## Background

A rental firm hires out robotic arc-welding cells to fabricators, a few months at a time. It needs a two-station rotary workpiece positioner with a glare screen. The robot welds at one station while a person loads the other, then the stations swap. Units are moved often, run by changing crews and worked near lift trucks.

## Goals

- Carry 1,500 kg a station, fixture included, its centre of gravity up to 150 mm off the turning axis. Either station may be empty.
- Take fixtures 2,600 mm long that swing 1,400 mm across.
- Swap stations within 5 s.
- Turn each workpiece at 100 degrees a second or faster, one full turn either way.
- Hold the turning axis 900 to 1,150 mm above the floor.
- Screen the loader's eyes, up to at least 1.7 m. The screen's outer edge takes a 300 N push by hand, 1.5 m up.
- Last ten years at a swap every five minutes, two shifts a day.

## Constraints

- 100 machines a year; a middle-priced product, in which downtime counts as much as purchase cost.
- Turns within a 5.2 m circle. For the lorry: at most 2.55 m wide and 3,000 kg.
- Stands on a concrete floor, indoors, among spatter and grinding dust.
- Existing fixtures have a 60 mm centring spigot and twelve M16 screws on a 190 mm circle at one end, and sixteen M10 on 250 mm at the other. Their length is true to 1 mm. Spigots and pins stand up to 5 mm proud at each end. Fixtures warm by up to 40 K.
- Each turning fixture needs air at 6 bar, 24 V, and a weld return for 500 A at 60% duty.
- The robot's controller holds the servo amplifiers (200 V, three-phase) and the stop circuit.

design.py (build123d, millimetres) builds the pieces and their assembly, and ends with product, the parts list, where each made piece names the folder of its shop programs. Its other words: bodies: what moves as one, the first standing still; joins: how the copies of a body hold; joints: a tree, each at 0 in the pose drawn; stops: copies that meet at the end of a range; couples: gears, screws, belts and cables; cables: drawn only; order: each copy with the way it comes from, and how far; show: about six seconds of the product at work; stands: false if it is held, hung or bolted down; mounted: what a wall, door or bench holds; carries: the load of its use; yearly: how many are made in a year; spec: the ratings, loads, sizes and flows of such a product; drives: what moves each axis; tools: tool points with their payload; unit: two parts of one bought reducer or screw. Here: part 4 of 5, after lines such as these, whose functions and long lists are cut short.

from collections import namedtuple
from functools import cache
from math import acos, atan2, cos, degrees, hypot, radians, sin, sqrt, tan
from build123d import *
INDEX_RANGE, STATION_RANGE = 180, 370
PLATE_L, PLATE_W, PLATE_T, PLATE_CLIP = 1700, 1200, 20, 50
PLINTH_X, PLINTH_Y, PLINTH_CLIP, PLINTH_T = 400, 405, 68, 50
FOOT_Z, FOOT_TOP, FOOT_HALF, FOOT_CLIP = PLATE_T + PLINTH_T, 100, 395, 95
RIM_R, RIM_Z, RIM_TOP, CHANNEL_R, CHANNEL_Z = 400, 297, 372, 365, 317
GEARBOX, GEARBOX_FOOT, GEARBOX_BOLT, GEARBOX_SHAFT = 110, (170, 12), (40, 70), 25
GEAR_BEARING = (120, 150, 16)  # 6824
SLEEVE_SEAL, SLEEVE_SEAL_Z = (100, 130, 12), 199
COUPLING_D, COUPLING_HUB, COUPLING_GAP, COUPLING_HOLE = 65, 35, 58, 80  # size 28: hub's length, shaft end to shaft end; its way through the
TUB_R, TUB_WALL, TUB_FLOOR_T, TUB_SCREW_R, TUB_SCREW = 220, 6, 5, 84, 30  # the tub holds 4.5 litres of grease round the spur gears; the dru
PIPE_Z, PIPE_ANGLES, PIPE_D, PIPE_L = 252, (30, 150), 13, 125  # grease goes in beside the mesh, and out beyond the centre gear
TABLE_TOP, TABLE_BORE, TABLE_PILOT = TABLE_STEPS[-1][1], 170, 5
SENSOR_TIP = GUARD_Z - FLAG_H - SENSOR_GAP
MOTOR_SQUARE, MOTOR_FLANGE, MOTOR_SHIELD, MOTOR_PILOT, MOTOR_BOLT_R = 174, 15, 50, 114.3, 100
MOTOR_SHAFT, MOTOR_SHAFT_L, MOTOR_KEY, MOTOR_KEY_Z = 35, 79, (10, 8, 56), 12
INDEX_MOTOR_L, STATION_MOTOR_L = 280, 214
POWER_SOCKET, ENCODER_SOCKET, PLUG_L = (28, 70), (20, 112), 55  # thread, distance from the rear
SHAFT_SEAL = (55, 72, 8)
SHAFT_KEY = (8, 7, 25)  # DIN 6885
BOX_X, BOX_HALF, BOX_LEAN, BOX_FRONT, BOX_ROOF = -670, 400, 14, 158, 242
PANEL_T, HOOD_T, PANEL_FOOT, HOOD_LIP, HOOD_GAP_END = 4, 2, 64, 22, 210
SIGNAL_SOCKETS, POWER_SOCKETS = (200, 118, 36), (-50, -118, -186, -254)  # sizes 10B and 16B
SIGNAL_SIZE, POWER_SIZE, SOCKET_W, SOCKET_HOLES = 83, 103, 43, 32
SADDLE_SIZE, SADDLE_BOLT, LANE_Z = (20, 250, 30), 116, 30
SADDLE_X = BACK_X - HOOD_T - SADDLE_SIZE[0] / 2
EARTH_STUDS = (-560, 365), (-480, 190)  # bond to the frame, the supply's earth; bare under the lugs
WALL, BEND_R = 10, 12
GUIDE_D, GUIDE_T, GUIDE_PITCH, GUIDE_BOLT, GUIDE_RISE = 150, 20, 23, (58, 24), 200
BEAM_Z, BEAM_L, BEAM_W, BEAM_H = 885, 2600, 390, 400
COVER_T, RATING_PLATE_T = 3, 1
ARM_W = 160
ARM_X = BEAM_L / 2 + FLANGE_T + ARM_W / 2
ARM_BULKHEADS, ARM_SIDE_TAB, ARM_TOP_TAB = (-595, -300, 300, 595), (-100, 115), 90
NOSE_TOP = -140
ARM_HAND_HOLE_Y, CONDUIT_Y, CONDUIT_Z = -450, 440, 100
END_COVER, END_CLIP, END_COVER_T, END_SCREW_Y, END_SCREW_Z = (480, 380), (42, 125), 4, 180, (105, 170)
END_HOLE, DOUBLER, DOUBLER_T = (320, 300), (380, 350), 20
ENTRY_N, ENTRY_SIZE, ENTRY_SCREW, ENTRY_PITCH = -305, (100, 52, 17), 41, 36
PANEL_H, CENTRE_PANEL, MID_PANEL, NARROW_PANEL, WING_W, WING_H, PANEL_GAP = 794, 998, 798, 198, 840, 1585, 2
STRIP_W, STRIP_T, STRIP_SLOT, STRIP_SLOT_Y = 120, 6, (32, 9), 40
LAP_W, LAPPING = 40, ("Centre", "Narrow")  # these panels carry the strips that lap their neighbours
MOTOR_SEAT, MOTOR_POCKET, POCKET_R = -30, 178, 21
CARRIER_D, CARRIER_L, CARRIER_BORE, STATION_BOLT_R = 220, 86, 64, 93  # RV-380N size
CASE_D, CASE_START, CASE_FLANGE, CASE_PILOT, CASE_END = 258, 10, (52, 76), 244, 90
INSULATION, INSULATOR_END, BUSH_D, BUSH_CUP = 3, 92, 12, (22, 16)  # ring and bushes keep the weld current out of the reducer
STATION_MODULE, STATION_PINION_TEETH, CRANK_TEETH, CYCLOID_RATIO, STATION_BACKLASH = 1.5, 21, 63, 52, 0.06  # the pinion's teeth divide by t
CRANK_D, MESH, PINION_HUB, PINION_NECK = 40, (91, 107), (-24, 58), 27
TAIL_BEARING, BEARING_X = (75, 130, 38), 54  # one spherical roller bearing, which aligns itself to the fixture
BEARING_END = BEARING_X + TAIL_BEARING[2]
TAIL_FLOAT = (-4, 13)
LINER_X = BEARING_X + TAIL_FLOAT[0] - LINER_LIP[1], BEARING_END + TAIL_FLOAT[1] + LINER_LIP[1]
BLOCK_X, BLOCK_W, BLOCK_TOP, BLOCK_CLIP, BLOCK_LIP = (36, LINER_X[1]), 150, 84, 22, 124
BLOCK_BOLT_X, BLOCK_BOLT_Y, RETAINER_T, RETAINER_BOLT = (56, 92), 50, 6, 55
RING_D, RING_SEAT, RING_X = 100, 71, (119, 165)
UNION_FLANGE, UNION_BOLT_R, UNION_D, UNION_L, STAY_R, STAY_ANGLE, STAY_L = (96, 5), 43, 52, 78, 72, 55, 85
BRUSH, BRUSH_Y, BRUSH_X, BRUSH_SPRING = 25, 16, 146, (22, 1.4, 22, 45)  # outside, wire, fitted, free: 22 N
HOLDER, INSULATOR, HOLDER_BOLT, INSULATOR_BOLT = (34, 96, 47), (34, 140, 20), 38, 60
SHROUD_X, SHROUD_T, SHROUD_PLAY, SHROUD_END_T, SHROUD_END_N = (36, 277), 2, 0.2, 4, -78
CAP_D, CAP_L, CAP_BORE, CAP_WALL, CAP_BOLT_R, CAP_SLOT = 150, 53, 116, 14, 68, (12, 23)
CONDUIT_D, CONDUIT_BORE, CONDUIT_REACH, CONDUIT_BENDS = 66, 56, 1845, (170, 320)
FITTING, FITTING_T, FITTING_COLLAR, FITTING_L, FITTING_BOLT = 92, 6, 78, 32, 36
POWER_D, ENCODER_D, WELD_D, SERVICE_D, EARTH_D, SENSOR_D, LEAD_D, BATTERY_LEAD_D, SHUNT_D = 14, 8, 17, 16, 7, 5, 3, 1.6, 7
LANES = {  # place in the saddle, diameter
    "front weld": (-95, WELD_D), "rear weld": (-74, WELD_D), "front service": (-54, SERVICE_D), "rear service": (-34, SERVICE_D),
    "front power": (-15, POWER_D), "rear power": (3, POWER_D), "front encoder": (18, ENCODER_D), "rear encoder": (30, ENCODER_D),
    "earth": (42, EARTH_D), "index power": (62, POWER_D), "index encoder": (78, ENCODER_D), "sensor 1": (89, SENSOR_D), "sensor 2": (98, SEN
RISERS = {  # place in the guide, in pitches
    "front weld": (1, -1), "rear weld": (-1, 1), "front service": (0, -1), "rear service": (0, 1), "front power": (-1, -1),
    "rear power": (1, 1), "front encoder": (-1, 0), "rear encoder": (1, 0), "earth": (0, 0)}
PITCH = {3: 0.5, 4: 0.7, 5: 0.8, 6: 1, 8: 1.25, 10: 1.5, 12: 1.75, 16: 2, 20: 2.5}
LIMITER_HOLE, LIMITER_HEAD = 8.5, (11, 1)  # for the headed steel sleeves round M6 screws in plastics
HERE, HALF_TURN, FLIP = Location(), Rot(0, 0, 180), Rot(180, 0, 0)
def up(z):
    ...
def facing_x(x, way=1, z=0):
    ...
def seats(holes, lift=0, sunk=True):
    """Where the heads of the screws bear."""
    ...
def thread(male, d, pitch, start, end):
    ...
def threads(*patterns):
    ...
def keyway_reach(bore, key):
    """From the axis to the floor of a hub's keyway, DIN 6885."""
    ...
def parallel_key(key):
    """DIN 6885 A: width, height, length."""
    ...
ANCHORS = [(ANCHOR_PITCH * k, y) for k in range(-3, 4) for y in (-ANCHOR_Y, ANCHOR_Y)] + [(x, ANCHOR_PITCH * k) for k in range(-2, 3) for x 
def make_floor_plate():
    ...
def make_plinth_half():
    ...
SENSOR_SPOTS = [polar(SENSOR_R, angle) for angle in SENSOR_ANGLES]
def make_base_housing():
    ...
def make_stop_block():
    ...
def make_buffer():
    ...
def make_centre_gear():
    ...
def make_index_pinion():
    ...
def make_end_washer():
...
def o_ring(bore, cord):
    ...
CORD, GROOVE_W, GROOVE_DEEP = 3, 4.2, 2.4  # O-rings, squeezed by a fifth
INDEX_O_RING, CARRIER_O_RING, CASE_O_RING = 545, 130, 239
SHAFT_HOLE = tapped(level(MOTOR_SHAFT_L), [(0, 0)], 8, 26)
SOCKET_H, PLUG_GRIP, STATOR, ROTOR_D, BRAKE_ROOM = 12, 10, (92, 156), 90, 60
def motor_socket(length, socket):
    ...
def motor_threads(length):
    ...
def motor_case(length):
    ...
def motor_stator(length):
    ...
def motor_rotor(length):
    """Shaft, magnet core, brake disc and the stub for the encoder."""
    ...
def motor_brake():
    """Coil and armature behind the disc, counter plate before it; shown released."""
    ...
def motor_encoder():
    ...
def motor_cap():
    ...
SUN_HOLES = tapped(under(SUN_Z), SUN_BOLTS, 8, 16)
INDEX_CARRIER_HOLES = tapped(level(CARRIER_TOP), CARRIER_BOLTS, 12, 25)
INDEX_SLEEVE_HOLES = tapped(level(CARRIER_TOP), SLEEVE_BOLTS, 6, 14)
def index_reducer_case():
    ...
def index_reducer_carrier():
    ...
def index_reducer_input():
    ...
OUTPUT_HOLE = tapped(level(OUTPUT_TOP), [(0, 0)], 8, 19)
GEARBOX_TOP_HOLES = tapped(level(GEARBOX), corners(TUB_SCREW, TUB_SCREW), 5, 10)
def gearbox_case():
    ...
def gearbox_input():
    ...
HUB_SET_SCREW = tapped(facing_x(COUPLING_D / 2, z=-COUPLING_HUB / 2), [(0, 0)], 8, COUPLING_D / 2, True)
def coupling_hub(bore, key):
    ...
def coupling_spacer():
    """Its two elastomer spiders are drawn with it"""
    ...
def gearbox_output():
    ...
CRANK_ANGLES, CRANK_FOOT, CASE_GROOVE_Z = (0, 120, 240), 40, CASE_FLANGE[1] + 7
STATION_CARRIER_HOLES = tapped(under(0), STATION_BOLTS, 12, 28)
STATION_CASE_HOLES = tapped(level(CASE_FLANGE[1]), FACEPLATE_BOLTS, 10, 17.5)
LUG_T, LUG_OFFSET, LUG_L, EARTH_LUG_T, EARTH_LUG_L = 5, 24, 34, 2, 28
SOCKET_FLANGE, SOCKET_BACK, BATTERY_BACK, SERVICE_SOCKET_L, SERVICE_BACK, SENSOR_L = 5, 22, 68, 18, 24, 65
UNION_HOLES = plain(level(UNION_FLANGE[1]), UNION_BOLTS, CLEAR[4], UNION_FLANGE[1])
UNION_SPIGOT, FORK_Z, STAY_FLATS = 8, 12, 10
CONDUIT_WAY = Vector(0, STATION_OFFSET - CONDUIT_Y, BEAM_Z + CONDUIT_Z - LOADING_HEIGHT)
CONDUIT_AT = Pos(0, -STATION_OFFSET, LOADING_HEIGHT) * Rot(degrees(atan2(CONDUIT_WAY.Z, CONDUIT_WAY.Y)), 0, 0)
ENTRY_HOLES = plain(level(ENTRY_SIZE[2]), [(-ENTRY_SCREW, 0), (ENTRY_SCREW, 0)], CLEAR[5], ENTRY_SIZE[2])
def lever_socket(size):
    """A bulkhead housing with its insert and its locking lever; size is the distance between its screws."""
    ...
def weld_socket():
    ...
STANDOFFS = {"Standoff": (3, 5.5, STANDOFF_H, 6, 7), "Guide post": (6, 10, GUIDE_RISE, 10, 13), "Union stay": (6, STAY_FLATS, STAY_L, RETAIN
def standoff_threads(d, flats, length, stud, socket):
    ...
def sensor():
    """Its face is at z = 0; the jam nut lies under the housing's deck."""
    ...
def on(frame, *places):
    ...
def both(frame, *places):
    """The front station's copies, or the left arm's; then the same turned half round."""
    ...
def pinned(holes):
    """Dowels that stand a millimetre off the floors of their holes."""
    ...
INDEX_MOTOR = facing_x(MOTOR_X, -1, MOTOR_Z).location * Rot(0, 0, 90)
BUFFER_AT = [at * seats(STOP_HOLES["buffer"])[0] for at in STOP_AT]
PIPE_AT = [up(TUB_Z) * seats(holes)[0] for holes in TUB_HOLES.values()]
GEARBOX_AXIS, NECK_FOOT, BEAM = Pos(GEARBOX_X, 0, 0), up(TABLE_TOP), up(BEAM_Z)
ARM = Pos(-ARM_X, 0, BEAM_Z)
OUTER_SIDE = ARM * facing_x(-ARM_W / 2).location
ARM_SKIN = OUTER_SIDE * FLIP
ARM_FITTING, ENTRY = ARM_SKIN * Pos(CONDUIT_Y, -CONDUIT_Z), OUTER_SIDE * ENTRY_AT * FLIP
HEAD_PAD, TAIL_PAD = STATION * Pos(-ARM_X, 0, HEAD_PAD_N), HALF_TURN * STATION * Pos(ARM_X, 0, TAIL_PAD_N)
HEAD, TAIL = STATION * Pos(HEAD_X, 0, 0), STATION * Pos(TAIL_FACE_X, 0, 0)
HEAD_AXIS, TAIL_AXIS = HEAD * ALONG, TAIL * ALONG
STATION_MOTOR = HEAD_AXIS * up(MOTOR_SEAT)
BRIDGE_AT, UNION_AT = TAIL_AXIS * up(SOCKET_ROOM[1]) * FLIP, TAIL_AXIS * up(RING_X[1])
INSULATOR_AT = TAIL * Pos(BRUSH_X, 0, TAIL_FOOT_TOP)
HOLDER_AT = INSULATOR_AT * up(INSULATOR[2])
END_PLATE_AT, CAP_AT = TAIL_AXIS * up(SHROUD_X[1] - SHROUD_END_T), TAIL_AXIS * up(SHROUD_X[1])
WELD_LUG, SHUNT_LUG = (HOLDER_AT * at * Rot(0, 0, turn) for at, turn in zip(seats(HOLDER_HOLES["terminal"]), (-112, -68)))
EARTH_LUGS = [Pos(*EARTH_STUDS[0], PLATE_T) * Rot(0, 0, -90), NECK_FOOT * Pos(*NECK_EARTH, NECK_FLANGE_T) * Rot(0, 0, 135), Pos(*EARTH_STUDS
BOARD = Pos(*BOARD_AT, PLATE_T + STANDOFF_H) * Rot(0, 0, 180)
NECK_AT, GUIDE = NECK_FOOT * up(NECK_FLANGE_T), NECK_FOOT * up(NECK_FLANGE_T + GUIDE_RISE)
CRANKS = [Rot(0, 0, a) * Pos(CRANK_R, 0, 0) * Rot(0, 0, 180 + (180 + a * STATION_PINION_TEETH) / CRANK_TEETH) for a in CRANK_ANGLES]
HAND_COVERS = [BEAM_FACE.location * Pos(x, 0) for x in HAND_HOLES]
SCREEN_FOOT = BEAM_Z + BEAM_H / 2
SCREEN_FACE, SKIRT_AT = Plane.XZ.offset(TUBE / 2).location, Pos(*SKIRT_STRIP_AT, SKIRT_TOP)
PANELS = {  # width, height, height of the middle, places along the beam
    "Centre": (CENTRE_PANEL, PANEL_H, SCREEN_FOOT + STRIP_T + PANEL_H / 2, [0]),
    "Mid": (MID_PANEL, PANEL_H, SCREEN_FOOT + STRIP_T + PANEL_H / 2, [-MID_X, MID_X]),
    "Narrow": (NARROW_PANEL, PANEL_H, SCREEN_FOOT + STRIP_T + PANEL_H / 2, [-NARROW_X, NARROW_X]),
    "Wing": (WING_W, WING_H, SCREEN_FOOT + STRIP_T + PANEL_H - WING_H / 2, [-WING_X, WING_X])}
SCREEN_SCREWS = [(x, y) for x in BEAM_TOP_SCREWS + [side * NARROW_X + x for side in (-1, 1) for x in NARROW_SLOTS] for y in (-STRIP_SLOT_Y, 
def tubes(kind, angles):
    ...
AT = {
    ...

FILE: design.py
    "Hand cover": both(BEAM, HAND_COVERS) + both(ARM_SKIN, Pos(ARM_HAND_HOLE_Y, 0)),
    "Centre cover": both(BEAM, BEAM_FACE.location), "Rating plate": [BEAM * BEAM_FACE.location * up(COVER_T)],
    "Beam cover screw": both(BEAM, seats(BEAM_HALF_HOLES["hand covers"], COVER_T), seats(BEAM_HALF_HOLES["centre cover"], COVER_T)),
    # cross arms
    "Arm outer side": both(OUTER_SIDE, HERE), "Arm inner side": both(ARM, facing_x(ARM_W / 2 - WALL).location),
    "Arm doubler": both(ARM, facing_x(ARM_W / 2 - WALL - DOUBLER_T).location), "Arm top": both(ARM, up(ARM_IN)), "Arm floor": both(ARM, up(-BEAM_H / 2)),
    "Arm bulkhead": both(ARM, [Pos(0, y, 0) * Rot(90, 0, 0) for y in ARM_BULKHEADS]),
    "Arm nose": both(ARM, Pos(0, NOSE_Y, (NOSE_TOP - ARM_IN) / 2) * Rot(90, 0, 0)),
    "Head pad": both(HEAD_PAD, HERE), "Tail pad": both(TAIL_PAD, HERE),
    "Arm screw": both(ARM * facing_x(ARM_W / 2 - WALL - DOUBLER_T, -1).location, [Pos(y, z) for y, z in ARM_BOLTS]),
    "End cover": both(ARM_SKIN, HERE),
    "Arm cover screw": both(OUTER_SIDE, seats(OUTER_SIDE_HOLES["end cover"], END_COVER_T), seats(OUTER_SIDE_HOLES["hand cover"], COVER_T)),
    "Entry frame": both(ENTRY, HERE), "Entry screw": both(ENTRY, seats(ENTRY_HOLES)),
    "Arm fitting": both(ARM_FITTING, HERE), "Arm fitting screw": both(ARM_FITTING, [Pos(x, y, FITTING_T) for x, y in FITTING_BOLTS]),
    # screen
    "Panel stile": [at for kind in ("Centre", "Mid", "Narrow") for at in tubes(kind, (90, 270))], "Wing stile": tubes("Wing", (90, 270)),
    **{f"{kind} rail": tubes(kind, (0, 180)) for kind in PANELS},
    **{f"{kind} infill": [Pos(x, 0, z) * Rot(90, 0, 0) for x in places] for kind, (_, _, z, places) in PANELS.items()},
    **{f"{kind} strip": [Pos(x, 0, SCREEN_FOOT) for x in PANELS[kind][3]] for kind in ("Centre", "Mid", "Narrow")},
    "Wing strip": both(ARM_SKIN, up(END_COVER_T) * Rot(0, 0, 90)),
    "Lap strip": [Pos(x + side * (PANELS[kind][0] + PANEL_GAP) / 2, 0, PANELS[kind][2]) * SCREEN_FACE for kind in LAPPING for x in PANELS[kind][3] for side in (1, -1)],
    "Skirt sheet": both(SCREEN_FACE, HERE), "Skirt strip": both(SKIRT_AT, HERE), "Skirt screw": both(SKIRT_AT, seats(SKIRT_SCREWS)),

    "Top cover": [up(SCREEN_FOOT - WALL)], "Top cover screw": on(up(SCREEN_FOOT - WALL), seats(TOP_COVER_HOLES["screen"], STRIP_T)),
    "Screen screw": [Pos(x, y, SCREEN_FOOT + STRIP_T) for x, y in SCREEN_SCREWS], "Wing screw": both(OUTER_SIDE, seats(OUTER_SIDE_HOLES["wing"], END_COVER_T + STRIP_T)),
    # headstocks
    "Head bracket": both(HEAD, HERE), "Bracket dowel": both(HEAD_PAD, pinned(HEAD_PAD_HOLES["dowels"])),
    "Bracket washer": both(HEAD, seats(BRACKET_HOLES["foot"])), "Bracket screw": both(HEAD, seats(BRACKET_HOLES["foot"], WASHERS[20][2])),
    **dict.fromkeys(["Station reducer carrier", "Station reducer case", "Station pinion", "Faceplate", "Faceplate insulator"], both(HEAD_AXIS, HERE)),
    "Shaft seal": both(STATION_MOTOR, up(BRACKET_BORE[1][1] - SHAFT_SEAL[2])),
    "Crank gear": both(HEAD_AXIS, CRANKS), "Carrier screw": both(HEAD, seats(BRACKET_HOLES["carrier"])),
    "Carrier O-ring": both(HEAD_AXIS, up(GROOVE_DEEP / 2)), "Case O-ring": both(HEAD_AXIS, up(CASE_GROOVE_Z)),
    **dict.fromkeys(["Station motor", "Station stator", "Station rotor"], both(STATION_MOTOR, HERE)),
    **dict.fromkeys(["Station brake", "Station encoder", "Station motor cap"], both(STATION_MOTOR, up(-STATION_MOTOR_L))),
    "Station motor screw": both(HEAD, seats(BRACKET_HOLES["motor"], MOTOR_FLANGE)),
    "Seal washer": both(HEAD_AXIS, up(MESH[1])), "Station pinion screw": both(HEAD_AXIS, up(MESH[1] + SEAL_WASHER[2])),
    "Insulating bush": both(HEAD_AXIS, seats(FACEPLATE_HOLES["case"])), "Faceplate washer": both(HEAD_AXIS, seats(FACEPLATE_HOLES["case"], INSULATION)),
    "Faceplate screw": both(HEAD_AXIS, seats(FACEPLATE_HOLES["case"], INSULATION + WASHERS[10][2])),
    "Grease plug": both(HERE, on(HEAD_AXIS, seats(FACEPLATE_HOLES["inlet"], -1)), on(HEAD, seats(BRACKET_HOLES["outlet"], -1.5))),
    **{name: on(INDEX_MOTOR, motor_socket(INDEX_MOTOR_L, socket) * up(SOCKET_H - PLUG_GRIP)) + both(STATION_MOTOR, motor_socket(STATION_MOTOR_L, socket) * up(SOCKET_H - PLUG_GRIP))
       for name, socket in (("Power plug", POWER_SOCKET), ("Encoder plug", ENCODER_SOCKET))},
    # tailstocks
    **dict.fromkeys(["Tail foot", "Tail block", "Tail cover"], both(TAIL, HERE)), **dict.fromkeys(["Tail spindle", "Tail disc"], both(TAIL_AXIS, HERE)),
    "Tail foot screw": both(TAIL, seats(TAIL_FOOT_HOLES["pad"])), "Tail foot dowel": both(HALF_TURN * TAIL_PAD, pinned(TAIL_PAD_HOLES["dowels"])),
    "Block screw": both(TAIL, seats(TAIL_FOOT_HOLES["block"])), "Block dowel": both(TAIL, pinned(TAIL_FOOT_HOLES["block dowels"])),
    **dict.fromkeys(["Tail bearing inner", "Tail bearing outer"], both(TAIL_AXIS, up(BEARING_X))), "Bearing liner": both(TAIL_AXIS, up(LINER_X[0]), up(LINER_X[1]) * FLIP),
    "Bearing retainer": both(TAIL_AXIS, up(BLOCK_X[1])), "Retainer screw": both(TAIL, seats(BLOCK_HOLES["retainer"], RETAINER_T)),
    "Lock nut": both(TAIL_AXIS, up(BEARING_END)), "Slip ring": both(TAIL_AXIS, up(RING_X[0])), "Disc screw": both(TAIL_AXIS, seats(DISC_HOLES["spindle"])),
    "Socket bridge": both(BRIDGE_AT, HERE), "Bridge screw": both(TAIL_AXIS, seats(SPINDLE_HOLES["bridge"], BRIDGE_T)),
    "Service socket": both(BRIDGE_AT, up(BRIDGE_T)), "Service screw": both(BRIDGE_AT, seats(BRIDGE_SOCKET["socket"], SERVICE_FLANGE[2])),
    "Union rotor": both(UNION_AT, HERE), "Union stator": both(UNION_AT, Rot(0, 0, STAY_ANGLE)), "Union screw": both(UNION_AT, seats(UNION_HOLES)),
    "Union stay": both(TAIL_AXIS * up(BLOCK_X[1]), seats(RETAINER_STAY["stay"])),
    "Brush insulator": both(INSULATOR_AT, HERE), "Insulator limiter": both(INSULATOR_AT, seats(INSULATOR_HOLES["foot"])),
    "Insulator screw": both(INSULATOR_AT, seats(INSULATOR_HOLES["foot"], LIMITER_HEAD[1])),
    "Brush holder": both(HOLDER_AT, HERE), "Holder limiter": both(INSULATOR_AT, seats(INSULATOR_HOLES["holder"])),
    "Holder screw": both(INSULATOR_AT, seats(INSULATOR_HOLES["holder"], LIMITER_HEAD[1])),
    "Brush spring": both(HOLDER_AT, [Pos(*spot) for spot in BRUSH_WAYS]), "Brush": both(TAIL * Pos(BRUSH_X, 0, 0), HALF_TURN, HERE),
    "Weld lug": both(HERE, WELD_LUG, SHUNT_LUG), "Terminal screw": both(HERE, WELD_LUG * up(LUG_T), SHUNT_LUG * up(LUG_T)),
    "Tail cover end": both(END_PLATE_AT, HERE), "Tail cover belly": both(TAIL, Pos(SHROUD_KNEE, 0, SHROUD_FOOT) * Rot(0, -degrees(atan2(BELLY_RISE, 1)), 0)),
    "Tail cover screw": both(TAIL, *map(seats, SHROUD_SCREWS)), "End cap": both(CAP_AT, HERE), "End cap screw": both(CAP_AT, seats(END_CAP_HOLES["cover"])),
    "Cap fitting": both(CAP_AT, up(CAP_L)), "Cap fitting screw": both(CAP_AT, seats(END_CAP_HOLES["fitting"], FITTING_T)), "Conduit": both(CONDUIT_AT, HERE)}


# ================================================================ copies by name
STATIONS = ("front", "rear")
UP, DOWN = (0, 0, 1), (0, 0, -1)


def every(*names):
    return [f"{name}-{k + 1}" for name in names for k in range(len(AT[name]))]


def half(side, *names):
    """The copies of one station, or of one arm."""
    return [f"{name}-{k + 1}" for name in names for k in range(len(AT[name])) if 2 * k // len(AT[name]) == side]


def way(frame, direction=UP):
    return [round(v, 5) for v in (frame * Pos(*direction)).position - frame.position]


def sided(side, frame=HERE):
    return HALF_TURN * frame if side else frame


def put(copies, direction=UP, travel=120):
    return {"put": [copies] if isinstance(copies, str) else copies, "from": list(direction), "travel": travel}


def each(copies, direction=UP, travel=120):
    return [put(copy, direction, travel) for copy in copies]


def group(name, first, *steps):
    return {"group": name, "steps": [{"put": first}, *steps]}


def pairs(first, second, how):
    return [[a, b, how] for a in first for b in second]


def panel_copies():
    """Stiles, rails, infill, foot strip and lap strips of each panel, from the middle outward."""
    stiles, laps = iter(every("Panel stile", "Wing stile")), iter(every("Lap strip"))
    return [
        ([next(stiles), next(stiles)], every(f"{kind} rail")[2 * k:2 * k + 2], f"{kind} infill-{k + 1}", f"{kind} strip-{k + 1}", [next(laps), next(laps)] if kind in LAPPING else [])
        for kind in PANELS for k in range(len(PANELS[kind][3]))]


def motor_copies(kind, k):
    return [f"{kind} {part}-{k}" for part in ("motor", "stator", "rotor", "brake", "encoder", "motor cap")]


# ================================================================ joins
def joins():
    # MAG welds; the seats of plinth, neck, beam and arms are milled after welding
    # the neck, and the beam's walls between the middle bulkheads, are bevelled by the welder and welded through to the beam's floor
    result = pairs(every("Plinth half"), ["Floor plate-1"], "weld") + pairs(every("Neck half"), ["Neck flange-1", "Beam floor-1"], "weld")
    result += pairs(every("Beam bulkhead", "Beam half", "Beam flange"), ["Beam floor-1"], "weld") + pairs(every("Beam bulkhead", "Beam flange"), every("Beam half"), "weld")
    result += [[*every("Beam half"), "weld"], [*every("Neck half"), "weld"], ["Tub wall-1", "Tub floor-1", "weld"], ["Rating plate-1", "Centre cover-1", "glue"]]
    result += [["Tub seal-1", "Tub wall-1", "clamp"], ["Box seal-1", "Box back-1", "clamp"]]
    # dowels, keys, seals and the bearings' inner rings are pressed
    result += pairs(every("Gearbox dowel", "Gearbox diamond pin") + ["Sleeve seal-1"], ["Base housing-1"], "press") + pairs(every("Neck dowel"), ["Turntable-1"], "press")
    result += [
        ["Gear bearing inner-1", "Centre gear-1", "press"], ["Motor key-1", "Index rotor-1", "press"],
        ["Shaft key-1", "Gearbox input-1", "press"], ["Shaft key-2", "Gearbox output-1", "press"]]
    for inserts, seat in (("Hood nut", "Box hood"), ("Saddle limiter", "Cable saddle"), ("Guide limiter", "Cable guide")):
        result += pairs(every(inserts), every(seat), "press")
    for side in (0, 1):
        mine = lambda *names: half(side, *names)
        sides = mine("Arm inner side", "Arm outer side")
        result += pairs(sides, mine("Arm bulkhead", "Arm floor", "Arm top", "Arm nose", "Head pad", "Tail pad"), "weld")
        result += pairs(mine("Arm bulkhead"), mine("Arm top"), "weld") + [mine("Arm doubler", "Arm inner side") + ["weld"], mine("Arm nose", "Arm floor") + ["weld"]]
        result += pairs(mine("Tail cover end", "Tail cover belly"), mine("Tail cover"), "weld") + pairs(mine("Skirt sheet"), mine("Skirt strip"), "weld")
        for pins, seat in (("Foot dowel", "Plinth half"), ("Arm dowel", "Beam flange"), ("Bracket dowel", "Head pad"), ("Block dowel", "Tail foot"), ("Slip ring", "Tail spindle"), ("Tail bearing inner", "Tail spindle")):
            result += pairs(mine(pins), mine(seat), "press")
        result += pairs(mine("Insulator limiter", "Holder limiter"), mine("Brush insulator"), "press")
        result += pairs(mine("Tail foot dowel"), half(1 - side, "Tail pad"), "press") + pairs(mine("Conduit"), mine("Cap fitting") + half(1 - side, "Arm fitting"), "clamp")
        result += [[f"Motor key-{side + 2}", *mine("Station rotor"), "press"], mine("Shaft seal", "Head bracket") + ["press"], mine("Faceplate insulator", "Faceplate") + ["glue"]]
    # the frames are welded at their mitres, the infills stitched in
    for stiles, rails, sheet, strip, laps in panel_copies():
        result += pairs(stiles, rails, "weld") + pairs(stiles + rails, [sheet], "weld") + [[lap, stile, "weld"] for lap, stile in zip(laps, stiles)]
        result.append([strip, stiles[strip.endswith("2")] if strip.startswith("Wing") else rails[1], "weld"])
    return result


# ================================================================ order of assembly
def base_steps():
    right, panel = (1, 0, 0), way(PANEL_AT)
    return [
        {"put": ["Floor plate-1"]}, put(every("Plinth half")), put(every("Foot dowel")),
        group("housing", ["Base housing-1"], put(every("Position sensor"), DOWN, 70)),
        put("@housing", UP, 400), put(every("Foot washer"), UP, 350), put(every("Foot screw"), UP, 350),
        put("Sleeve seal-1", UP, 250), put(every("Gearbox dowel", "Gearbox diamond pin"), UP, 300),
        group("gearbox", every("Gearbox", "Gearbox input", "Gearbox output"), put("Shaft key-1"), put("Shaft key-2", right)),
        {"put": ["@gearbox"], "path": [[0, 0, 15], [-10, 0, 0], [0, 0, 285]]}, put(every("Gearbox screw"), UP, 300),
        put("Gearbox hub-1", right, 200), put("Key set screw-2", UP, 200), put("Coupling spacer-1", right, 200),
        group("index motor", motor_copies("Index", 1), put("Motor key-1", DOWN), put("Motor hub-1", (-1, 0, 0)), put("Key set screw-1", DOWN), put(["Power plug-1", "Encoder plug-1"], (0, 1, 0))),
        put("@index motor", right, 300), put(every("Index motor screw"), right, 350),
        group("tub", ["Tub floor-1"], put("Tub wall-1"), put("Tub seal-1")), put("@tub", UP, 200), put(every("Tub screw"), UP, 200),
        *[put(f"{name}-{k}", way(at), 150) for k, at in enumerate(PIPE_AT, 1) for name in ("Grease pipe", "Housing plug")],
        put("Index pinion-1", UP, 200), put("End washer-1", UP, 200), put("Pinion screw-1", UP, 200),
        group(
            "index reducer", every("Index reducer case", "Index reducer carrier", "Index reducer input"), put("Index O-ring-1", DOWN), put("Centre gear-1", DOWN),
            put(every("Centre gear screw"), DOWN), put(every("Gear bearing inner", "Gear bearing outer"), DOWN)),
        put("@index reducer", UP, 250), put(every("Case screw"), UP, 220), put("Cable sleeve-1", UP, 320), put("Sleeve ring-1"), put(every("Sleeve screw")),
        *[group(f"stop {k}", [f"Stop block-{k}"], put(f"Buffer-{k}", way(at)), put(f"Buffer screw-{k}", way(at))) for k, at in enumerate(BUFFER_AT, 1)], *each(["@stop 1", "@stop 2"], UP, 180),
        put(every("Stop screw"), UP, 180), put("Turntable-1", UP, 200), put(every("Turntable screw")), put(every("Neck dowel")),
        group("back", ["Box back-1"], put("Box seal-1")), put("@back"), put(every("Back screw")),
        group("saddle", ["Cable saddle-1"], put(every("Saddle limiter"))), put("@saddle"), put(every("Saddle screw")),
        put(every("Standoff")), put("Battery board-1"), put(every("Board screw")), put(every("Earth lug")[::2]), put(every("Earth screw")[::2]),
        put("Connector panel-1", UP, 200), put(every("Panel screw"), UP, 200),
        put(every("Signal socket", "Power socket", "Service inlet", "Weld socket", "Battery case"), panel), put(every("Socket screw"), panel),
        group("hood", ["Box hood-1"], put(every("Hood nut"), way(PANEL_AT, DOWN), 30)),
        {"put": ["@hood"], "path": [[HOOD_LIP * 1.2 * v for v in way(PANEL_AT, (0, 1, 0))], [(BOX_ROOF + 60) * v for v in panel]]}, put(every("Hood screw"), panel)]


def arm_steps(side):
    mine, out = lambda *names: half(side, *names), way(sided(side), (-1, 0, 0))
    return [
        group(
            f"arm {side + 1}", mine("Arm inner side"), put(mine("Arm doubler"), out), put(mine("Arm bulkhead"), out), put(mine("Arm floor"), DOWN),
            put(mine("Arm outer side"), out), put(mine("Arm top")), put(mine("Arm nose"), way(sided(side), (0, 1, 0))),
            put(mine("Head pad"), way(sided(side, HEAD_PAD))), put(mine("Tail pad"), way(sided(side, TAIL_PAD)))),
        put(mine("Arm dowel"), out), put(f"@arm {side + 1}", out), put(mine("Arm screw"), out, 220),
        put(mine("Entry frame", "Arm fitting"), out), put(mine("Entry screw", "Arm fitting screw"), out)]


def frame_steps():
    drop = SCREEN_FOOT - TABLE_TOP + 60  # the screws go down through the opening in the beam's top
    return [
        group(
            "beam", ["Beam floor-1"], put(every("Beam bulkhead")), *each(every("Beam half"), UP, 420), put("Beam flange-1", (-1, 0, 0)), put("Beam flange-2", (1, 0, 0)),
            *each(every("Neck half"), DOWN, 200), put("Neck flange-1", DOWN)),
        group("guide", ["Cable guide-1"], put(every("Guide limiter"))),
        put("@beam"), put(every("Neck screw"), UP, drop), {"put": ["Earth lug-2"], "path": [[0, 0, BEAM_Z - NECK_AT.position.Z], [0, -450, 0]]}, put("Earth screw-2", UP, drop), put(every("Guide post"), UP, drop),
        {"put": ["@guide"], "path": [[0, 0, BEAM_Z - GUIDE.position.Z], [0, -450, 0]]}, put(every("Guide screw"), UP, drop), *arm_steps(0), *arm_steps(1)]


def station_steps(side):
    mine, frame, name = lambda *names: half(side, *names), sided(side, STATION), STATIONS[side]
    plus, minus, off, onto = way(frame, (1, 0, 0)), way(frame, (-1, 0, 0)), way(frame), way(frame, DOWN)
    cover_screws, liners = mine("Tail cover screw"), mine("Bearing liner")
    plugs = [put(copy, way(AT["Grease plug"][2 * side + k]), 30) for k, copy in enumerate(mine("Grease plug"))]
    return [
        group(
            f"{name} motor", motor_copies("Station", side + 1), put(f"Motor key-{side + 2}", way(frame, (0, 1, 0))), put(mine("Station pinion"), plus),
            put(mine("Seal washer"), plus), put(mine("Station pinion screw"), plus), put([f"Power plug-{side + 2}", f"Encoder plug-{side + 2}"], onto)),
        group(
            f"{name} reducer", mine("Station reducer carrier", "Station reducer case", "Crank gear"), put(mine("Carrier O-ring"), minus), put(mine("Case O-ring"), plus)),
        group(f"{name} plate", mine("Faceplate"), put(mine("Faceplate insulator"), minus), put(mine("Insulating bush"), plus), put(mine("Faceplate washer"), plus)),
        group(
            f"{name} headstock", mine("Head bracket"), put(mine("Shaft seal"), minus), put(f"@{name} reducer", plus), put(mine("Carrier screw"), minus),
            put(f"@{name} motor", minus, 200), put(mine("Station motor screw"), minus, 320), put(f"@{name} plate", plus), put(mine("Faceplate screw"), plus), *plugs),
        put(mine("Bracket dowel"), off), put(f"@{name} headstock", off), put(mine("Bracket washer"), off, 380), put(mine("Bracket screw"), off, 400),
        group(
            f"{name} brushes", mine("Brush insulator"), put(mine("Insulator limiter"), off), put(mine("Holder limiter"), onto), put(mine("Brush holder"), off),
            put(mine("Holder screw"), onto), put(mine("Brush spring"), off), put(mine("Brush"), off)),
        group(
            f"{name} tail cover", mine("Tail cover"), put(mine("Tail cover end"), plus), put(mine("Tail cover belly"), onto), put(mine("End cap"), plus),
            put(mine("End cap screw"), plus), put(mine("Cap fitting"), plus), put(mine("Cap fitting screw"), plus)),
        group(
            f"{name} tailstock", mine("Tail foot"), put(mine("Block dowel"), off), put(mine("Tail block"), off), put(mine("Block screw"), onto),
            put(liners[0], plus), put(mine("Tail bearing inner", "Tail bearing outer"), plus), put(liners[1], plus), put(mine("Bearing retainer"), plus), put(mine("Retainer screw"), plus),
            put(mine("Tail spindle"), minus, 200), put(mine("Lock nut"), plus), put(mine("Slip ring"), plus),
            put(f"@{name} brushes", plus), put(mine("Insulator screw"), off, 240), put(mine("Weld lug"), plus), put(mine("Terminal screw"), plus),
            put(mine("Union rotor", "Union stator"), plus), put(mine("Union screw"), plus), put(mine("Union stay"), plus), put(f"@{name} tail cover", plus, 260),
            put(mine("Socket bridge"), minus), put(mine("Bridge screw", "Service socket"), minus), put(mine("Service screw"), minus),
            put(cover_screws[0], off), put(cover_screws[1], way(frame, (0, -1, 0))), put(cover_screws[2], way(frame, (0, 1, 0))),
            put(mine("Tail disc"), minus), put(mine("Disc screw"), minus)),
        put(mine("Tail foot dowel"), off), put(f"@{name} tailstock", off), put(mine("Tail foot screw"), off, 340), put(mine("Conduit"), plus, 250)]


def cover_steps():
    steps, hand = [], every("Hand cover")
    for side in (0, 1):
        front, out = way(sided(side), (0, -1, 0)), way(sided(side), (-1, 0, 0))
        steps += [
            put(hand[4 * side:4 * side + 4] + half(side, "Centre cover"), front), put(half(side, "Beam cover screw"), front),
            put([hand[8 + side], *half(side, "End cover")], out), put(half(side, "Arm cover screw"), out),
            group(f"skirt {side + 1}", half(side, "Skirt sheet"), put(half(side, "Skirt strip"))), put(f"@skirt {side + 1}", front, 250), put(half(side, "Skirt screw"), DOWN, 60)]
    steps.append(put("Rating plate-1", (0, -1, 0)))
    for stiles, rails, sheet, strip, laps in panel_copies():
        name, wing = sheet.replace("infill-", "panel "), strip.startswith("Wing")
        out = (1 if strip.endswith("2") else -1, 0, 0)
        cover = [put(laps, (0, -1, 0))] * bool(laps) + [put("Top cover-1", DOWN), put(every("Top cover screw"), UP, 60)] * strip.startswith("Centre")
        steps += [
            group(name, [rails[1]], put(stiles[0], (1, 0, 0)), put(stiles[1], (-1, 0, 0)), put(sheet, (0, -1, 0)), put(rails[0]), put(strip, (-out[0], 0, 0) if wing else DOWN), *cover),
            # a panel behind its neighbours' strips slides back, then lifts
            put(f"@{name}", out, 100) if wing else put(f"@{name}", UP, 850) if laps else {"put": [f"@{name}"], "path": [[0, STRIP_W, 0], [0, 0, 850]]}]
    return steps + [put(every("Screen screw"), UP, 60), put(half(0, "Wing screw"), (-1, 0, 0), 60), put(half(1, "Wing screw"), (1, 0, 0), 60)]


def site_steps():
    """The finished machine is set down and anchored."""
    near = lambda name, sign: [copy for copy, (_, y) in zip(every(name), ANCHORS) if (y > 0) == (sign > 0)]
    return [put(every("Anchor rod"))] + [{"put": near(name, sign), "path": [[0, 0, 70], [0, sign * PLATE_W, 0]]} for name in ("Anchor washer", "Anchor nut") for sign in (-1, 1)]


# ================================================================ cables
def route(body, points, radius):
    """A cable's way round the corners in points: places with their directions."""
    points = [Vector(p.position if isinstance(p, Location) else p) for p in points]
    ways = [(b - a).normalized() for a, b in zip(points, points[1:])]
    radii = radius if isinstance(radius, list) else [radius] * len(points)
    marks = [(points[0], ways[0])]
    for corner, come, go, r in zip(points[1:], ways, ways[1:], radii):
        turn = radians(come.get_angle(go))
        if turn > 0.02:
            middle = corner + (go - come).normalized() * (r / cos(turn / 2) - r)
            marks += [(corner - come * r * tan(turn / 2), come), *[(middle, (come + go).normalized())] * (turn > 0.5), (corner + go * r * tan(turn / 2), go)]
    marks.append((points[-1], ways[-1]))
    return [[body, [round(v, 2) for v in at], [round(v, 4) for v in direction]] for at, direction in marks]


def from_socket(spot, lane, across=0, rise=0):
    """From the back of a socket to the saddle."""
    back = PANEL_AT * Pos(spot[0] + across, spot[1] + rise, -SOCKET_BACK)
    return [back, back * up(-62), (SADDLE_X - 75, LANES[lane][0], LANE_Z)]


def through_sleeve(name, start, onward, radii=None):
    """A line that goes from the box up the index axis. It stands straight at half of the travel, and twists a quarter turn each way over the 650 below the guide."""
    (lane, d), (x, y) = LANES[name], (k * GUIDE_PITCH for k in RISERS[name])
    bend, foot = 3.6 * max(d, 10), Vector(x, y, LANE_Z).rotate(Axis.Z, INDEX_RANGE / 2)
    below = route("base", [*start, (-280, lane, LANE_Z), (-150, foot.Y, LANE_Z), foot, (foot.X, foot.Y, FOOT_TOP)], bend)
    above = route("frame", [GUIDE * Pos(x, y), *onward], [r or bend for r in radii] if radii else bend)
    return below + above


def cable(d, through, finish="black rubber"):
    return {"d": d, "finish": finish, "through": through}


def station_cables(side):
    name, turn, result = STATIONS[side], sided(side), []
    for kind, socket, spot, entry, z in (("power", POWER_SOCKET, POWER_SPOTS[1 + side], -1, -25), ("encoder", ENCODER_SOCKET, SIGNAL_SPOTS[1 + side], 1, 20)):
        x, y = (k * GUIDE_PITCH for k in RISERS[f"front {kind}"])
        hole, end = ENTRY * Pos(entry * ENTRY_PITCH / 2, 0), STATION_MOTOR * motor_socket(STATION_MOTOR_L, socket) * up(SOCKET_H - PLUG_GRIP + PLUG_L)
        onward = [
            Pos(x, y, BEAM_Z + z), Pos(-ARM_X - 5, y, BEAM_Z + z), Pos(-ARM_X - 5, ARM_BULKHEADS[0], hole.position.Z + 20), hole * up(-ARM_W / 2),
            hole * up(hole.position.X - end.position.X), end * up(50), end]
        result.append(cable(LANES[f"{name} {kind}"][1], through_sleeve(f"{name} {kind}", from_socket(spot, f"{name} {kind}"), on(turn, onward))))
    span, (near, far) = CONDUIT_WAY.length, CONDUIT_BENDS
    for kind, spot, shift, z, ends in (
            ("weld", WELD_SPOTS[side], -10, -25, [TAIL * Pos(SHROUD_X[1] + 36, 7, -7), WELD_LUG * Pos(-LUG_OFFSET, 0, LUG_L + 28), WELD_LUG * Pos(-LUG_OFFSET, 0, LUG_L)]),
            ("service", POWER_SPOTS[3], 9, 20, [TAIL * Pos(SHROUD_X[1] + 40, -6, 6.5), TAIL_AXIS * up(SHROUD_X[1] - 6), UNION_AT * up(UNION_L)])):
        x, y = (k * GUIDE_PITCH for k in RISERS[f"front {kind}"])
        hose = [CONDUIT_AT * Pos(a, b, shift) for a, b in ((ARM_X + 5, span), (CONDUIT_REACH, span), (CONDUIT_REACH, 0), (ends[0].position.X, 0))]
        onward = [Pos(x, y, BEAM_Z + z), Pos(ARM_X + 5, y, BEAM_Z + z), *hose, *ends[1:]]
        through = through_sleeve(f"{name} {kind}", from_socket(spot, f"{name} {kind}", rise=(20 - 40 * side) * (kind == "service")), on(turn, onward), [0, 0, 0, far, near, 0, 0])
        if kind == "service":
            through[-1][0] = f"{name} float"
        result.append(cable(LANES[f"{name} {kind}"][1], through))
    result.append(cable(SERVICE_D, route(f"{name} spindle", on(turn, UNION_AT * up(-UNION_SPIGOT), BRIDGE_AT * up(BRIDGE_T - SERVICE_BACK)), 0)))
    for k, (_, y) in enumerate(BRUSH_WAYS):
        start, end, out = HOLDER_AT * Pos(BRUSH / 2 - 0.1, y, SHUNT_Z), SHUNT_LUG * Pos(-LUG_OFFSET + (k - 0.5) * (SHUNT_D + 1), 0, LUG_L), 26 + 10 * k
        loop = [start, start * Pos((HOLDER[0] - BRUSH) / 2 + LUG_L + out, 0, 0), end * up(out), end]
        result.append(cable(SHUNT_D, route("frame", on(turn, loop), 3 * SHUNT_D), "copper"))
    return result


def base_cables():
    result = []
    for kind, socket, spot in (("power", POWER_SOCKET, POWER_SPOTS[0]), ("encoder", ENCODER_SOCKET, SIGNAL_SPOTS[0])):
        (lane, d), end = LANES[f"index {kind}"], INDEX_MOTOR * motor_socket(INDEX_MOTOR_L, socket) * up(SOCKET_H - PLUG_GRIP + PLUG_L)
        loop = [(PLINTH_X + 3 * d + 15, lane, LANE_Z), (end.position.X - 90, 255, LANE_Z + 30), end * up(55), end]
        result.append(cable(d, route("base", from_socket(spot, f"index {kind}") + loop, 3.6 * max(d, 10))))
    for k, (x, y) in enumerate(SENSOR_SPOTS, 1):
        lane = LANES[f"sensor {k}"][0]
        run = [(-260, lane, LANE_Z), (x, y, LANE_Z + 8), (x, y, SENSOR_TIP - SENSOR_L)]
        result.append(cable(SENSOR_D, route("base", from_socket(SIGNAL_SPOTS[0], f"sensor {k}", 18 * k - 27, -20) + run, 20), "grey rubber"))
    tails = [lug * Pos(EARTH_LUG_L, 0, 4.5) for lug in EARTH_LUGS]
    top, beside = GUIDE.position.Z + 60, (tails[1] * Pos(45, 0, 0)).position
    loop = [(0, 0, top), (beside.X, beside.Y, top), beside, tails[1]]
    result.append(cable(EARTH_D, through_sleeve("earth", [tails[0], (EARTH_STUDS[0][0], LANES["earth"][0], LANE_Z - 3)], loop), "green rubber"))
    pin = PANEL_AT * Pos(POWER_SPOTS[0][0], POWER_SPOTS[0][1] + 34, -SOCKET_BACK)
    over = [(EARTH_STUDS[1][0], y, pin.position.Z - 12) for y in (POWER_SOCKETS[0], EARTH_STUDS[1][1] - EARTH_LUG_L - 30)]
    result.append(cable(EARTH_D, route("base", [pin, pin * up(-40), *over, tails[2] * Pos(30, 0, 0), tails[2]], 3.2 * EARTH_D), "green rubber"))
    inlet, *outlets = (BOARD * Pos(*spot, BOARD_T) for spot in BOARD_PLUGS.values())
    for pole, colour in ((1, "red"), (-1, "black")):
        pad, end = inlet * Pos(-pole * PLUG_PITCH / 2, 0), PANEL_AT * Pos(BATTERY_SPOT[0] - 22, BATTERY_SPOT[1] + 12 * pole, -BATTERY_BACK)
        result.append(cable(BATTERY_LEAD_D, route("base", [pad, pad * up(44 + 10 * pole), end * up(-22), end], 12), f"{colour} rubber"))
    for pad, (x, y) in zip(outlets, SIGNAL_SPOTS):
        end = PANEL_AT * Pos(x, y + 22, -SOCKET_BACK)
        result.append(cable(LEAD_D, route("base", [pad, pad * up(52), end * up(-22), end], 12), "red rubber"))
    return result


# ================================================================ joints
def hinge(name, carrier, body, frame, **more):
    return {"name": name, "type": "hinge", "on": carrier, "moves": body, "at": list(frame.position), "axis": way(frame), **more}


def moving_bodies():
    result = {
        "centre gear": every("Centre gear", "Centre gear screw", "Gear bearing inner", "Index reducer input"),
        "index pinion": every("Gearbox output", "Index pinion", "End washer", "Pinion screw") + ["Shaft key-2"],
        "index rotor": every("Index rotor", "Motor hub", "Coupling spacer", "Gearbox hub", "Gearbox input", "Key set screw") + ["Motor key-1", "Shaft key-1"]}
    for side, name in enumerate(STATIONS):
        result |= {
            f"{name} faceplate": half(side, "Faceplate", "Faceplate insulator", "Insulating bush", "Faceplate washer", "Faceplate screw", "Station reducer case", "Case O-ring") + half(side, "Grease plug")[:1],
            f"{name} rotor": half(side, "Station rotor", "Station pinion", "Seal washer", "Station pinion screw") + [f"Motor key-{side + 2}"],
            **{f"{name} crank {k}": [copy] for k, copy in enumerate(half(side, "Crank gear"), 1)},
            f"{name} float": half(side, "Tail bearing outer", "Union stator"),
            f"{name} spindle": half(
                side, "Tail spindle", "Tail disc", "Disc screw", "Tail bearing inner", "Lock nut", "Slip ring", "Union rotor", "Union screw", "Socket bridge", "Bridge screw", "Service socket", "Service screw")}
    names = list(AT)
    frame = every("Index reducer carrier", "Cable sleeve", "Sleeve ring", "Sleeve screw", "Turntable", "Turntable screw", *names[names.index("Neck flange"):]) + ["Earth lug-2", "Earth screw-2"]
    taken = {copy for copies in result.values() for copy in copies} | {"Power plug-1", "Encoder plug-1"}
    return {"frame": [copy for copy in frame if copy not in taken], **result}


def station_joints(side):
    name, axis, bearing = STATIONS[side], sided(side, HEAD_AXIS), sided(side, TAIL_AXIS) * up((BEARING_X + BEARING_END) / 2)
    return [
        hinge(f"{name} station", "frame", f"{name} faceplate", axis * up(CASE_FLANGE[0]), range=[-STATION_RANGE, STATION_RANGE]),
        hinge(f"{name} rotor", "frame", f"{name} rotor", axis * up(MOTOR_SEAT - 10)),
        *[hinge(f"{name} crank {k}", "frame", f"{name} crank {k}", axis * at * up(CARRIER_L - 20)) for k, at in enumerate(CRANKS, 1)],
        hinge(f"{name} float", "frame", f"{name} float", bearing, range=list(TAIL_FLOAT)) | {"type": "slide"},
        hinge(f"{name} tailstock", f"{name} float", f"{name} spindle", bearing)]


def station_couples(side):
    name, cranks, pinion = STATIONS[side], half(side, "Crank gear"), f"Station pinion-{side + 1}"
    return [
        {"follows": f"{name} crank 1", "drive": f"{name} station", "ratio": CYCLOID_RATIO, "between": [cranks[0], f"Station reducer case-{side + 1}"], "unit": True},
        {"follows": f"{name} rotor", "drive": f"{name} crank 1", "ratio": -CRANK_TEETH / STATION_PINION_TEETH, "between": [pinion, cranks[0]]},
        *[{"follows": f"{name} crank {k}", "drive": f"{name} rotor", "ratio": -STATION_PINION_TEETH / CRANK_TEETH, "between": [cranks[k - 1], pinion]} for k in (2, 3)]]


# ================================================================ pieces
def made(material, finish, *names):
    return {name: {"folder": name.lower().replace(" ", "_"), "material": material, "finish": finish} for name in names}


def bought(name, finish, grams, material="steel", **more):
    return {"bought": name, "finish": finish, "material": material, "grams": grams, **more}


def motor_pieces(kind, name, length, grams):
    return {
        f"{kind} motor": bought(name, "black paint", grams[0], threads=motor_threads(length)), f"{kind} stator": bought(name, "copper", grams[1]),
        f"{kind} rotor": bought(name, "steel", grams[2], threads=threads(SHAFT_HOLE)), f"{kind} brake": bought(name, "blackened steel", 3000),
        f"{kind} encoder": bought(name, "aluminium", 250), f"{kind} motor cap": bought(name, "#d8141c plastic", 350, "PA6-GF30")}

S235, YELLOW, BLACK, GREY, SCREEN = "mild steel S235", "#f5d800 paint", "#101012 paint", "#4a4c50 paint", "#77828f paint"
INDEX_REDUCER, STATION_REDUCER = "hollow cycloidal reducer, RV-900C size, sealed and greased, 42.83:1, 8820 N m, 51 kN thrust", "cycloidal reducer, RV-380N size, 52:1 from its crank gears, 3720 N m"
BEVEL_GEARBOX, UNION = "spiral bevel gearbox, size 110, 1.5:1, 150 N m", "rotary union for two air lines of 10 bar, with a slip ring of 12 circuits, 24 V 2 A"
LIMITERS = {"Saddle limiter": SADDLE_SIZE[2], "Guide limiter": GUIDE_T, "Insulator limiter": INSULATOR[2], "Holder limiter": INSULATOR[2] - INSULATOR_HOLES["holder"].head[1]}
BRIGHT_SCREWS = ("Anchor", "Beam cover", "Arm cover", "Bracket", "Tail foot", "Socket", "Hood", "Tail cover", "End cap", "Earth", "Terminal", "Skirt")
PIECES = {
    **made(S235, "#9b9a9e paint", "Floor plate", "Plinth half", "Arm nose"),
    **made("ductile iron", BLACK, "Base housing", "Turntable"), **made("ductile iron", YELLOW, "Head bracket"),
    **made("case-hardening steel 16MnCr5", "steel", "Centre gear", "Index pinion", "Station pinion"),
    **made("alloy steel 42CrMo4", "steel", "Tail spindle"),
    **made("steel C45", "nickel", "Faceplate"), **made("steel C45", "blackened steel", "Tail disc", "Stop block", "Tail foot", "Tail block"),
    **made("structural steel S355", "steel", "Cable sleeve"), **made("structural steel S355", "blackened steel", "Buffer"), **made(S235, "steel", "Tub floor", "Tub wall"),
    **made("steel DC01", "zinc steel", "Box hood", "Box back", "Tail cover", "Tail cover end", "Tail cover belly"),
    **made(S235, "zinc steel", "Connector panel", "Socket bridge", "Bearing retainer", "End washer", "Sleeve ring", "Top cover"),
    **made("acetal (POM)", "black plastic", "Cable saddle", "Cable guide"), **made("FR4", "green plastic", "Battery board"),
    **made(S235, YELLOW, "Neck half", "Beam half", "Beam flange", "Hand cover", "Centre cover", "End cover", "Arm outer side", "Arm inner side", "Arm doubler", "Arm top"),
    **made(S235, YELLOW, "Beam bulkhead", "Arm bulkhead"),
    **made(S235, GREY, "Neck flange", "Beam floor", "Arm floor", "Head pad", "Tail pad", *(f"{kind} strip" for kind in PANELS)),
    **made(S235, SCREEN, "Lap strip", "Skirt strip", "Panel stile", "Wing stile", *(f"{kind} rail" for kind in PANELS)), **made("steel DC01", SCREEN, "Skirt sheet", *(f"{kind} infill" for kind in PANELS)),
    **made("aluminium 5052-H32", "#26272b paint", "Rating plate"), **made("aluminium 6061-T6", "aluminium", "End cap"),
    **made("copper", "copper", "Slip ring"), **made("brass C360", "brass", "Brush holder"), **made("phenolic laminate", "brown plastic", "Brush insulator", "Bearing liner"),
    **made("phenolic laminate", "black plastic", "Faceplate insulator"),
    **made("stainless steel 304", "stainless steel", "Brush spring"),
    **{name: {"bought": catalogue(*size), "finish": "zinc steel" if name.startswith(BRIGHT_SCREWS) else "blackened steel"} for name, size in STANDARD.items()},
    **motor_pieces("Index", "AC servo motor 200 V 5.5 kW, 30 N m, with 24 V brake and absolute encoder", INDEX_MOTOR_L, (6500, 15500, 8400)),
    **motor_pieces("Station", "AC servo motor 200 V 4.5 kW, 22 N m, with 24 V brake and absolute encoder", STATION_MOTOR_L, (5000, 9000, 5400)),
    "Index reducer case": bought(INDEX_REDUCER, "blackened steel", 80000), "Index reducer carrier": bought(INDEX_REDUCER, "steel", 137000, threads=threads(INDEX_CARRIER_HOLES, INDEX_SLEEVE_HOLES)),
    "Index reducer input": bought(INDEX_REDUCER, "steel", 8000, threads=threads(SUN_HOLES)),
    "Gearbox": bought(BEVEL_GEARBOX, "grey paint", 5000, threads=threads(GEARBOX_TOP_HOLES)), "Gearbox input": bought(BEVEL_GEARBOX, "steel", 500),
    "Gearbox output": bought(BEVEL_GEARBOX, "steel", 800, threads=threads(OUTPUT_HOLE)),
    "Gearbox diamond pin": bought("hardened and ground diamond dowel pin, shank 8 p6 x 11, head 7.93 x 9", "blackened steel", 6),
    **{name: bought(f"jaw coupling hub, size 28, keyed bore {bore}", "steel", grams, threads=threads(HUB_SET_SCREW._replace(depth=COUPLING_D / 2 - keyway_reach(bore, key))))
       for name, bore, key, grams in (("Motor hub", MOTOR_SHAFT, MOTOR_KEY, 720), ("Gearbox hub", GEARBOX_SHAFT, SHAFT_KEY, 850))},
    "Coupling spacer": bought("spacer with two spiders for a double-cardanic jaw coupling, size 28, 160 N m, 0.65 offset", "aluminium", 260, "aluminium"),
    "Station reducer carrier": bought(STATION_REDUCER, "steel", 24000, threads=threads(STATION_CARRIER_HOLES)),
    "Station reducer case": bought(STATION_REDUCER, "nickel", 15500, threads=threads(STATION_CASE_HOLES)), "Crank gear": bought(STATION_REDUCER, "steel", 1500),
    **dict.fromkeys(["Gear bearing inner", "Gear bearing outer"], bought("ball bearing 6824, 120 x 150 x 16", "steel", 270)),
    **dict.fromkeys(["Tail bearing inner", "Tail bearing outer"], bought("sealed spherical roller bearing BS2-2215-2RS, 75 x 130 x 38", "steel", 1050)),
    "Union rotor": bought(UNION, "stainless steel", 600), "Union stator": bought(UNION, "aluminium", 400, "aluminium"),
    "Lock nut": bought("lock nut KM15, M75 x 2", "steel", 330, threads=[thread(False, 2 * JOURNAL_R, 2, (0, 0, 0), (0, 0, NUT_L))]),
    "Motor key": bought("parallel key DIN 6885 A 10 x 8 x 56", "steel", 34), "Shaft key": bought("parallel key DIN 6885 A 8 x 7 x 25", "steel", 10),
    "Shaft seal": bought("radial shaft seal 55 x 72 x 8, FKM", "black rubber", 30, "rubber FKM"), "Sleeve seal": bought("radial shaft seal 100 x 130 x 12", "black rubber", 95, "rubber NBR"),
    **{name: {"bought": f"ORING {bore}x{CORD}", "material": "rubber NBR"} for name, bore in (("Index O-ring", INDEX_O_RING), ("Carrier O-ring", CARRIER_O_RING), ("Case O-ring", CASE_O_RING))},
    "Tub seal": bought("clip-on edge seal with a sponge bulb, for an edge of 6, NBR", "black rubber", 130, "rubber NBR"),
    "Box seal": bought("clip-on edge seal with a sponge bulb, for an edge of 2, EPDM", "black rubber", 55, "rubber EPDM"),
    "Grease pipe": bought("grease nipple extension M10 x 1, 125 long", "zinc steel", 105, threads=[thread(True, 10, 1, (0, 0, 0), (0, 0, -TUB_WALL)), thread(False, 10, 1, (0, 0, PIPE_L), (0, 0, PIPE_L - 12))]),
    "Insulating bush": bought("shrouded insulating bush for M10, glass epoxy", "green plastic", 4.5, "FR4"), "Faceplate washer": bought("hardened washer ISO 7089, 10.5 x 20 x 2", "blackened steel", 3.6),
    "Position sensor": bought("inductive safety sensor M12 x 1, 24 V, 2 mm, with jam nut", "nickel", 35, threads=[thread(True, 12, 1, (0, 0, 0), (0, 0, RIM_Z - SENSOR_TIP))]),
    "Signal socket": bought("heavy-duty socket size 10B with lever, 42 poles, 10 A", "#2e3034 paint", 210, "aluminium"),
    "Power socket": bought("heavy-duty socket size 16B with lever, 4 x 80 A, 2 x 16 A and earth", "#2e3034 paint", 290, "aluminium"),
    "Service inlet": bought("heavy-duty socket size 16B with lever, modules for two air lines and 24 poles of 10 A", "#2e3034 paint", 270, "aluminium"),
    "Weld socket": bought("welding panel socket 70-95 mm2, 500 A", "black plastic", 190, "brass"),
    "Battery case": bought("panel battery case with four LR20 cells, 6 V", "black plastic", 720, "ABS"),
    **dict.fromkeys(["Housing plug", "Grease plug"], bought("taper plug DIN 906, M10 x 1, with sealant", "zinc steel", 4, threads=[thread(True, 10, 1, (0, 0, 0), (0, 0, -TAPER_PLUG_L))])),
    **{name: bought(f"flanged button head screw M8 x {length}", "zinc steel", round(5.5 + 0.32 * length), threads=[thread(True, 8, PITCH[8], (0, 0, 0), (0, 0, -length))]) for name, length in FLANGED.items()},
    "Seal washer": bought("bonded seal washer for M8, 8.7 x 14 x 1", "zinc steel", 1),
    "Hood nut": {"bought": "CLINCH M5", "finish": "zinc steel"},
    **{name: bought(f"headed and knurled compression limiter M6, 8.5 x {length}", "zinc steel", round(0.19 * length + 0.5, 1)) for name, length in LIMITERS.items()},
    "Standoff": bought("hexagon spacer M3 x 10, male and female", "brass", 2, "brass", threads=standoff_threads(*STANDOFFS["Standoff"])),
    "Guide post": bought("hexagon spacer M6 x 200, male and female", "zinc steel", 135, threads=standoff_threads(*STANDOFFS["Guide post"])),
    "Union stay": bought("insulating hexagon spacer M6 x 85, male and female", "black plastic", 12, "PA6-GF30", threads=standoff_threads(*STANDOFFS["Union stay"])),
    "Earth lug": bought("cable lug 16 mm2 M8", "copper", 9, "copper"), "Weld lug": bought("angled cable lug 95 mm2 M10", "copper", 60, "copper"),
    **{name: bought(f"keyed {name.lower()} M{d}, {rating}", "nickel", grams, "brass", threads=[thread(False, d, 1, (0, 0, 0), (0, 0, PLUG_GRIP))])
       for name, d, rating, grams in (("Power plug", POWER_SOCKET[0], "4 x 70 A and brake pair", 150), ("Encoder plug", ENCODER_SOCKET[0], "10 poles", 70))},
    "Entry frame": bought("split cable entry frame with two gripping grommets", "black plastic", 60, "PA6"),
    **dict.fromkeys(["Arm fitting", "Cap fitting"], bought("flanged conduit clamp NW 56", "black plastic", 110, "PA6")),
    "Conduit": bought("flexible conduit NW 56", "black rubber", 900, "TPU"),
    "Brush": bought("copper-graphite earthing brush 25 x 25, 250 A, with a braided shunt of 35 mm2", "copper", 110, "copper"),
    "Service socket": bought("flanged hybrid socket for fixture air and signals", "nickel", 90, "brass")}
PIECES["Tail spindle"]["threads"] = [thread(True, 2 * JOURNAL_R, 2, (0, 0, SPINDLE_RELIEF[1]), (0, 0, RING_X[0]))]


if __name__ == "__main__":
    assembly = Compound(children=[
        *[at * make_floor_plate() for at in AT["Floor plate"]],  # Floor plate
        *[at * make_plinth_half() for at in AT["Plinth half"]],  # Plinth half
        *[at * make_base_housing() for at in AT["Base housing"]],  # Base housing
        *[at * standard("Anchor rod") for at in AT["Anchor rod"]],  # Anchor rod
        *[at * standard("Anchor washer") for at in AT["Anchor washer"]],  # Anchor washer
        *[at * standard("Anchor nut") for at in AT["Anchor nut"]],  # Anchor nut
        *[at * standard("Foot dowel") for at in AT["Foot dowel"]],  # Foot dowel
        *[at * standard("Foot washer") for at in AT["Foot washer"]],  # Foot washer
        *[at * standard("Foot screw") for at in AT["Foot screw"]],  # Foot screw
        *[at * grease_pipe() for at in AT["Grease pipe"]],  # Grease pipe
        *[at * taper_plug(10) for at in AT["Housing plug"]],  # Housing plug
        *[at * make_stop_block() for at in AT["Stop block"]],  # Stop block
        *[at * standard("Stop screw") for at in AT["Stop screw"]],  # Stop screw
        *[at * make_buffer() for at in AT["Buffer"]],  # Buffer
        *[at * standard("Buffer screw") for at in AT["Buffer screw"]],  # Buffer screw
        *[at * sensor() for at in AT["Position sensor"]],  # Position sensor
        *[at * motor_case(INDEX_MOTOR_L) for at in AT["Index motor"]],  # Index motor
        *[at * motor_stator(INDEX_MOTOR_L) for at in AT["Index stator"]],  # Index stator
        *[at * motor_rotor(INDEX_MOTOR_L) for at in AT["Index rotor"]],  # Index rotor
        *[at * coupling_hub(MOTOR_SHAFT, MOTOR_KEY) for at in AT["Motor hub"]],  # Motor hub
        *[at * coupling_spacer() for at in AT["Coupling spacer"]],  # Coupling spacer
        *[at * coupling_hub(GEARBOX_SHAFT, SHAFT_KEY) for at in AT["Gearbox hub"]],  # Gearbox hub
        *[at * gearbox_input() for at in AT["Gearbox input"]],  # Gearbox input
        *[at * motor_brake() for at in AT["Index brake"]],  # Index brake
        *[at * motor_encoder() for at in AT["Index encoder"]],  # Index encoder
        *[at * motor_cap() for at in AT["Index motor cap"]],  # Index motor cap
        *[at * standard("Index motor screw") for at in AT["Index motor screw"]],  # Index motor screw
        *[at * parallel_key(MOTOR_KEY) for at in AT["Motor key"]],  # Motor key
        *[at * standard("Key set screw") for at in AT["Key set screw"]],  # Key set screw
        *[at * parallel_key(SHAFT_KEY) for at in AT["Shaft key"]],  # Shaft key
        *[at * ring(*SHAFT_SEAL) for at in AT["Shaft seal"]],  # Shaft seal
        *[at * gearbox_case() for at in AT["Gearbox"]],  # Gearbox
        *[at * gearbox_output() for at in AT["Gearbox output"]],  # Gearbox output
        *[at * standard("Gearbox dowel") for at in AT["Gearbox dowel"]],  # Gearbox dowel
        *[at * diamond_pin() for at in AT["Gearbox diamond pin"]],  # Gearbox diamond pin
        *[at * standard("Gearbox screw") for at in AT["Gearbox screw"]],  # Gearbox screw
        *[at * make_tub_floor() for at in AT["Tub floor"]],  # Tub floor
        *[at * make_tub_wall() for at in AT["Tub wall"]],  # Tub wall
        *[at * tub_seal() for at in AT["Tub seal"]],  # Tub seal
        *[at * standard("Tub screw") for at in AT["Tub screw"]],  # Tub screw
        *[at * make_index_pinion() for at in AT["Index pinion"]],  # Index pinion
        *[at * make_end_washer() for at in AT["End washer"]],  # End washer
        *[at * standard("Pinion screw") for at in AT["Pinion screw"]],  # Pinion screw
        *[at * make_centre_gear() for at in AT["Centre gear"]],  # Centre gear
        *[at * bearing_ring(GEAR_BEARING, True) for at in AT["Gear bearing inner"]],  # Gear bearing inner
        *[at * bearing_ring(GEAR_BEARING, False) for at in AT["Gear bearing outer"]],  # Gear bearing outer
        *[at * standard("Centre gear screw") for at in AT["Centre gear screw"]],  # Centre gear screw
        *[at * index_reducer_case() for at in AT["Index reducer case"]],  # Index reducer case
        *[at * index_reducer_carrier() for at in AT["Index reducer carrier"]],  # Index reducer carrier
        *[at * index_reducer_input() for at in AT["Index reducer input"]],  # Index reducer input
        *[at * make_turntable() for at in AT["Turntable"]],  # Turntable
        *[at * o_ring(INDEX_O_RING, CORD) for at in AT["Index O-ring"]],  # Index O-ring
        *[at * standard("Case screw") for at in AT["Case screw"]],  # Case screw
        *[at * standard("Turntable screw") for at in AT["Turntable screw"]],  # Turntable screw
        *[at * make_cable_sleeve() for at in AT["Cable sleeve"]],  # Cable sleeve
        *[at * make_sleeve_ring() for at in AT["Sleeve ring"]],  # Sleeve ring
        *[at * standard("Sleeve screw") for at in AT["Sleeve screw"]],  # Sleeve screw
        *[at * ring(*SLEEVE_SEAL) for at in AT["Sleeve seal"]],  # Sleeve seal
        *[at * make_connector_panel() for at in AT["Connector panel"]],  # Connector panel
        *[at * make_box_hood() for at in AT["Box hood"]],  # Box hood
        *[at * make_box_back() for at in AT["Box back"]],  # Box back
        *[at * box_seal() for at in AT["Box seal"]],  # Box seal
        *[at * standard("Back screw") for at in AT["Back screw"]],  # Back screw
        *[at * clinch_nut() for at in AT["Hood nut"]],  # Hood nut
        *[at * standard("Panel screw") for at in AT["Panel screw"]],  # Panel screw
        *[at * standard("Hood screw") for at in AT["Hood screw"]],  # Hood screw
        *[at * standard("Socket screw") for at in AT["Socket screw"]],  # Socket screw
        *[at * lever_socket(SIGNAL_SIZE) for at in AT["Signal socket"]],  # Signal socket
        *[at * lever_socket(POWER_SIZE) for at in AT["Power socket"]],  # Power socket
        *[at * lever_socket(POWER_SIZE) for at in AT["Service inlet"]],  # Service inlet
        *[at * weld_socket() for at in AT["Weld socket"]],  # Weld socket
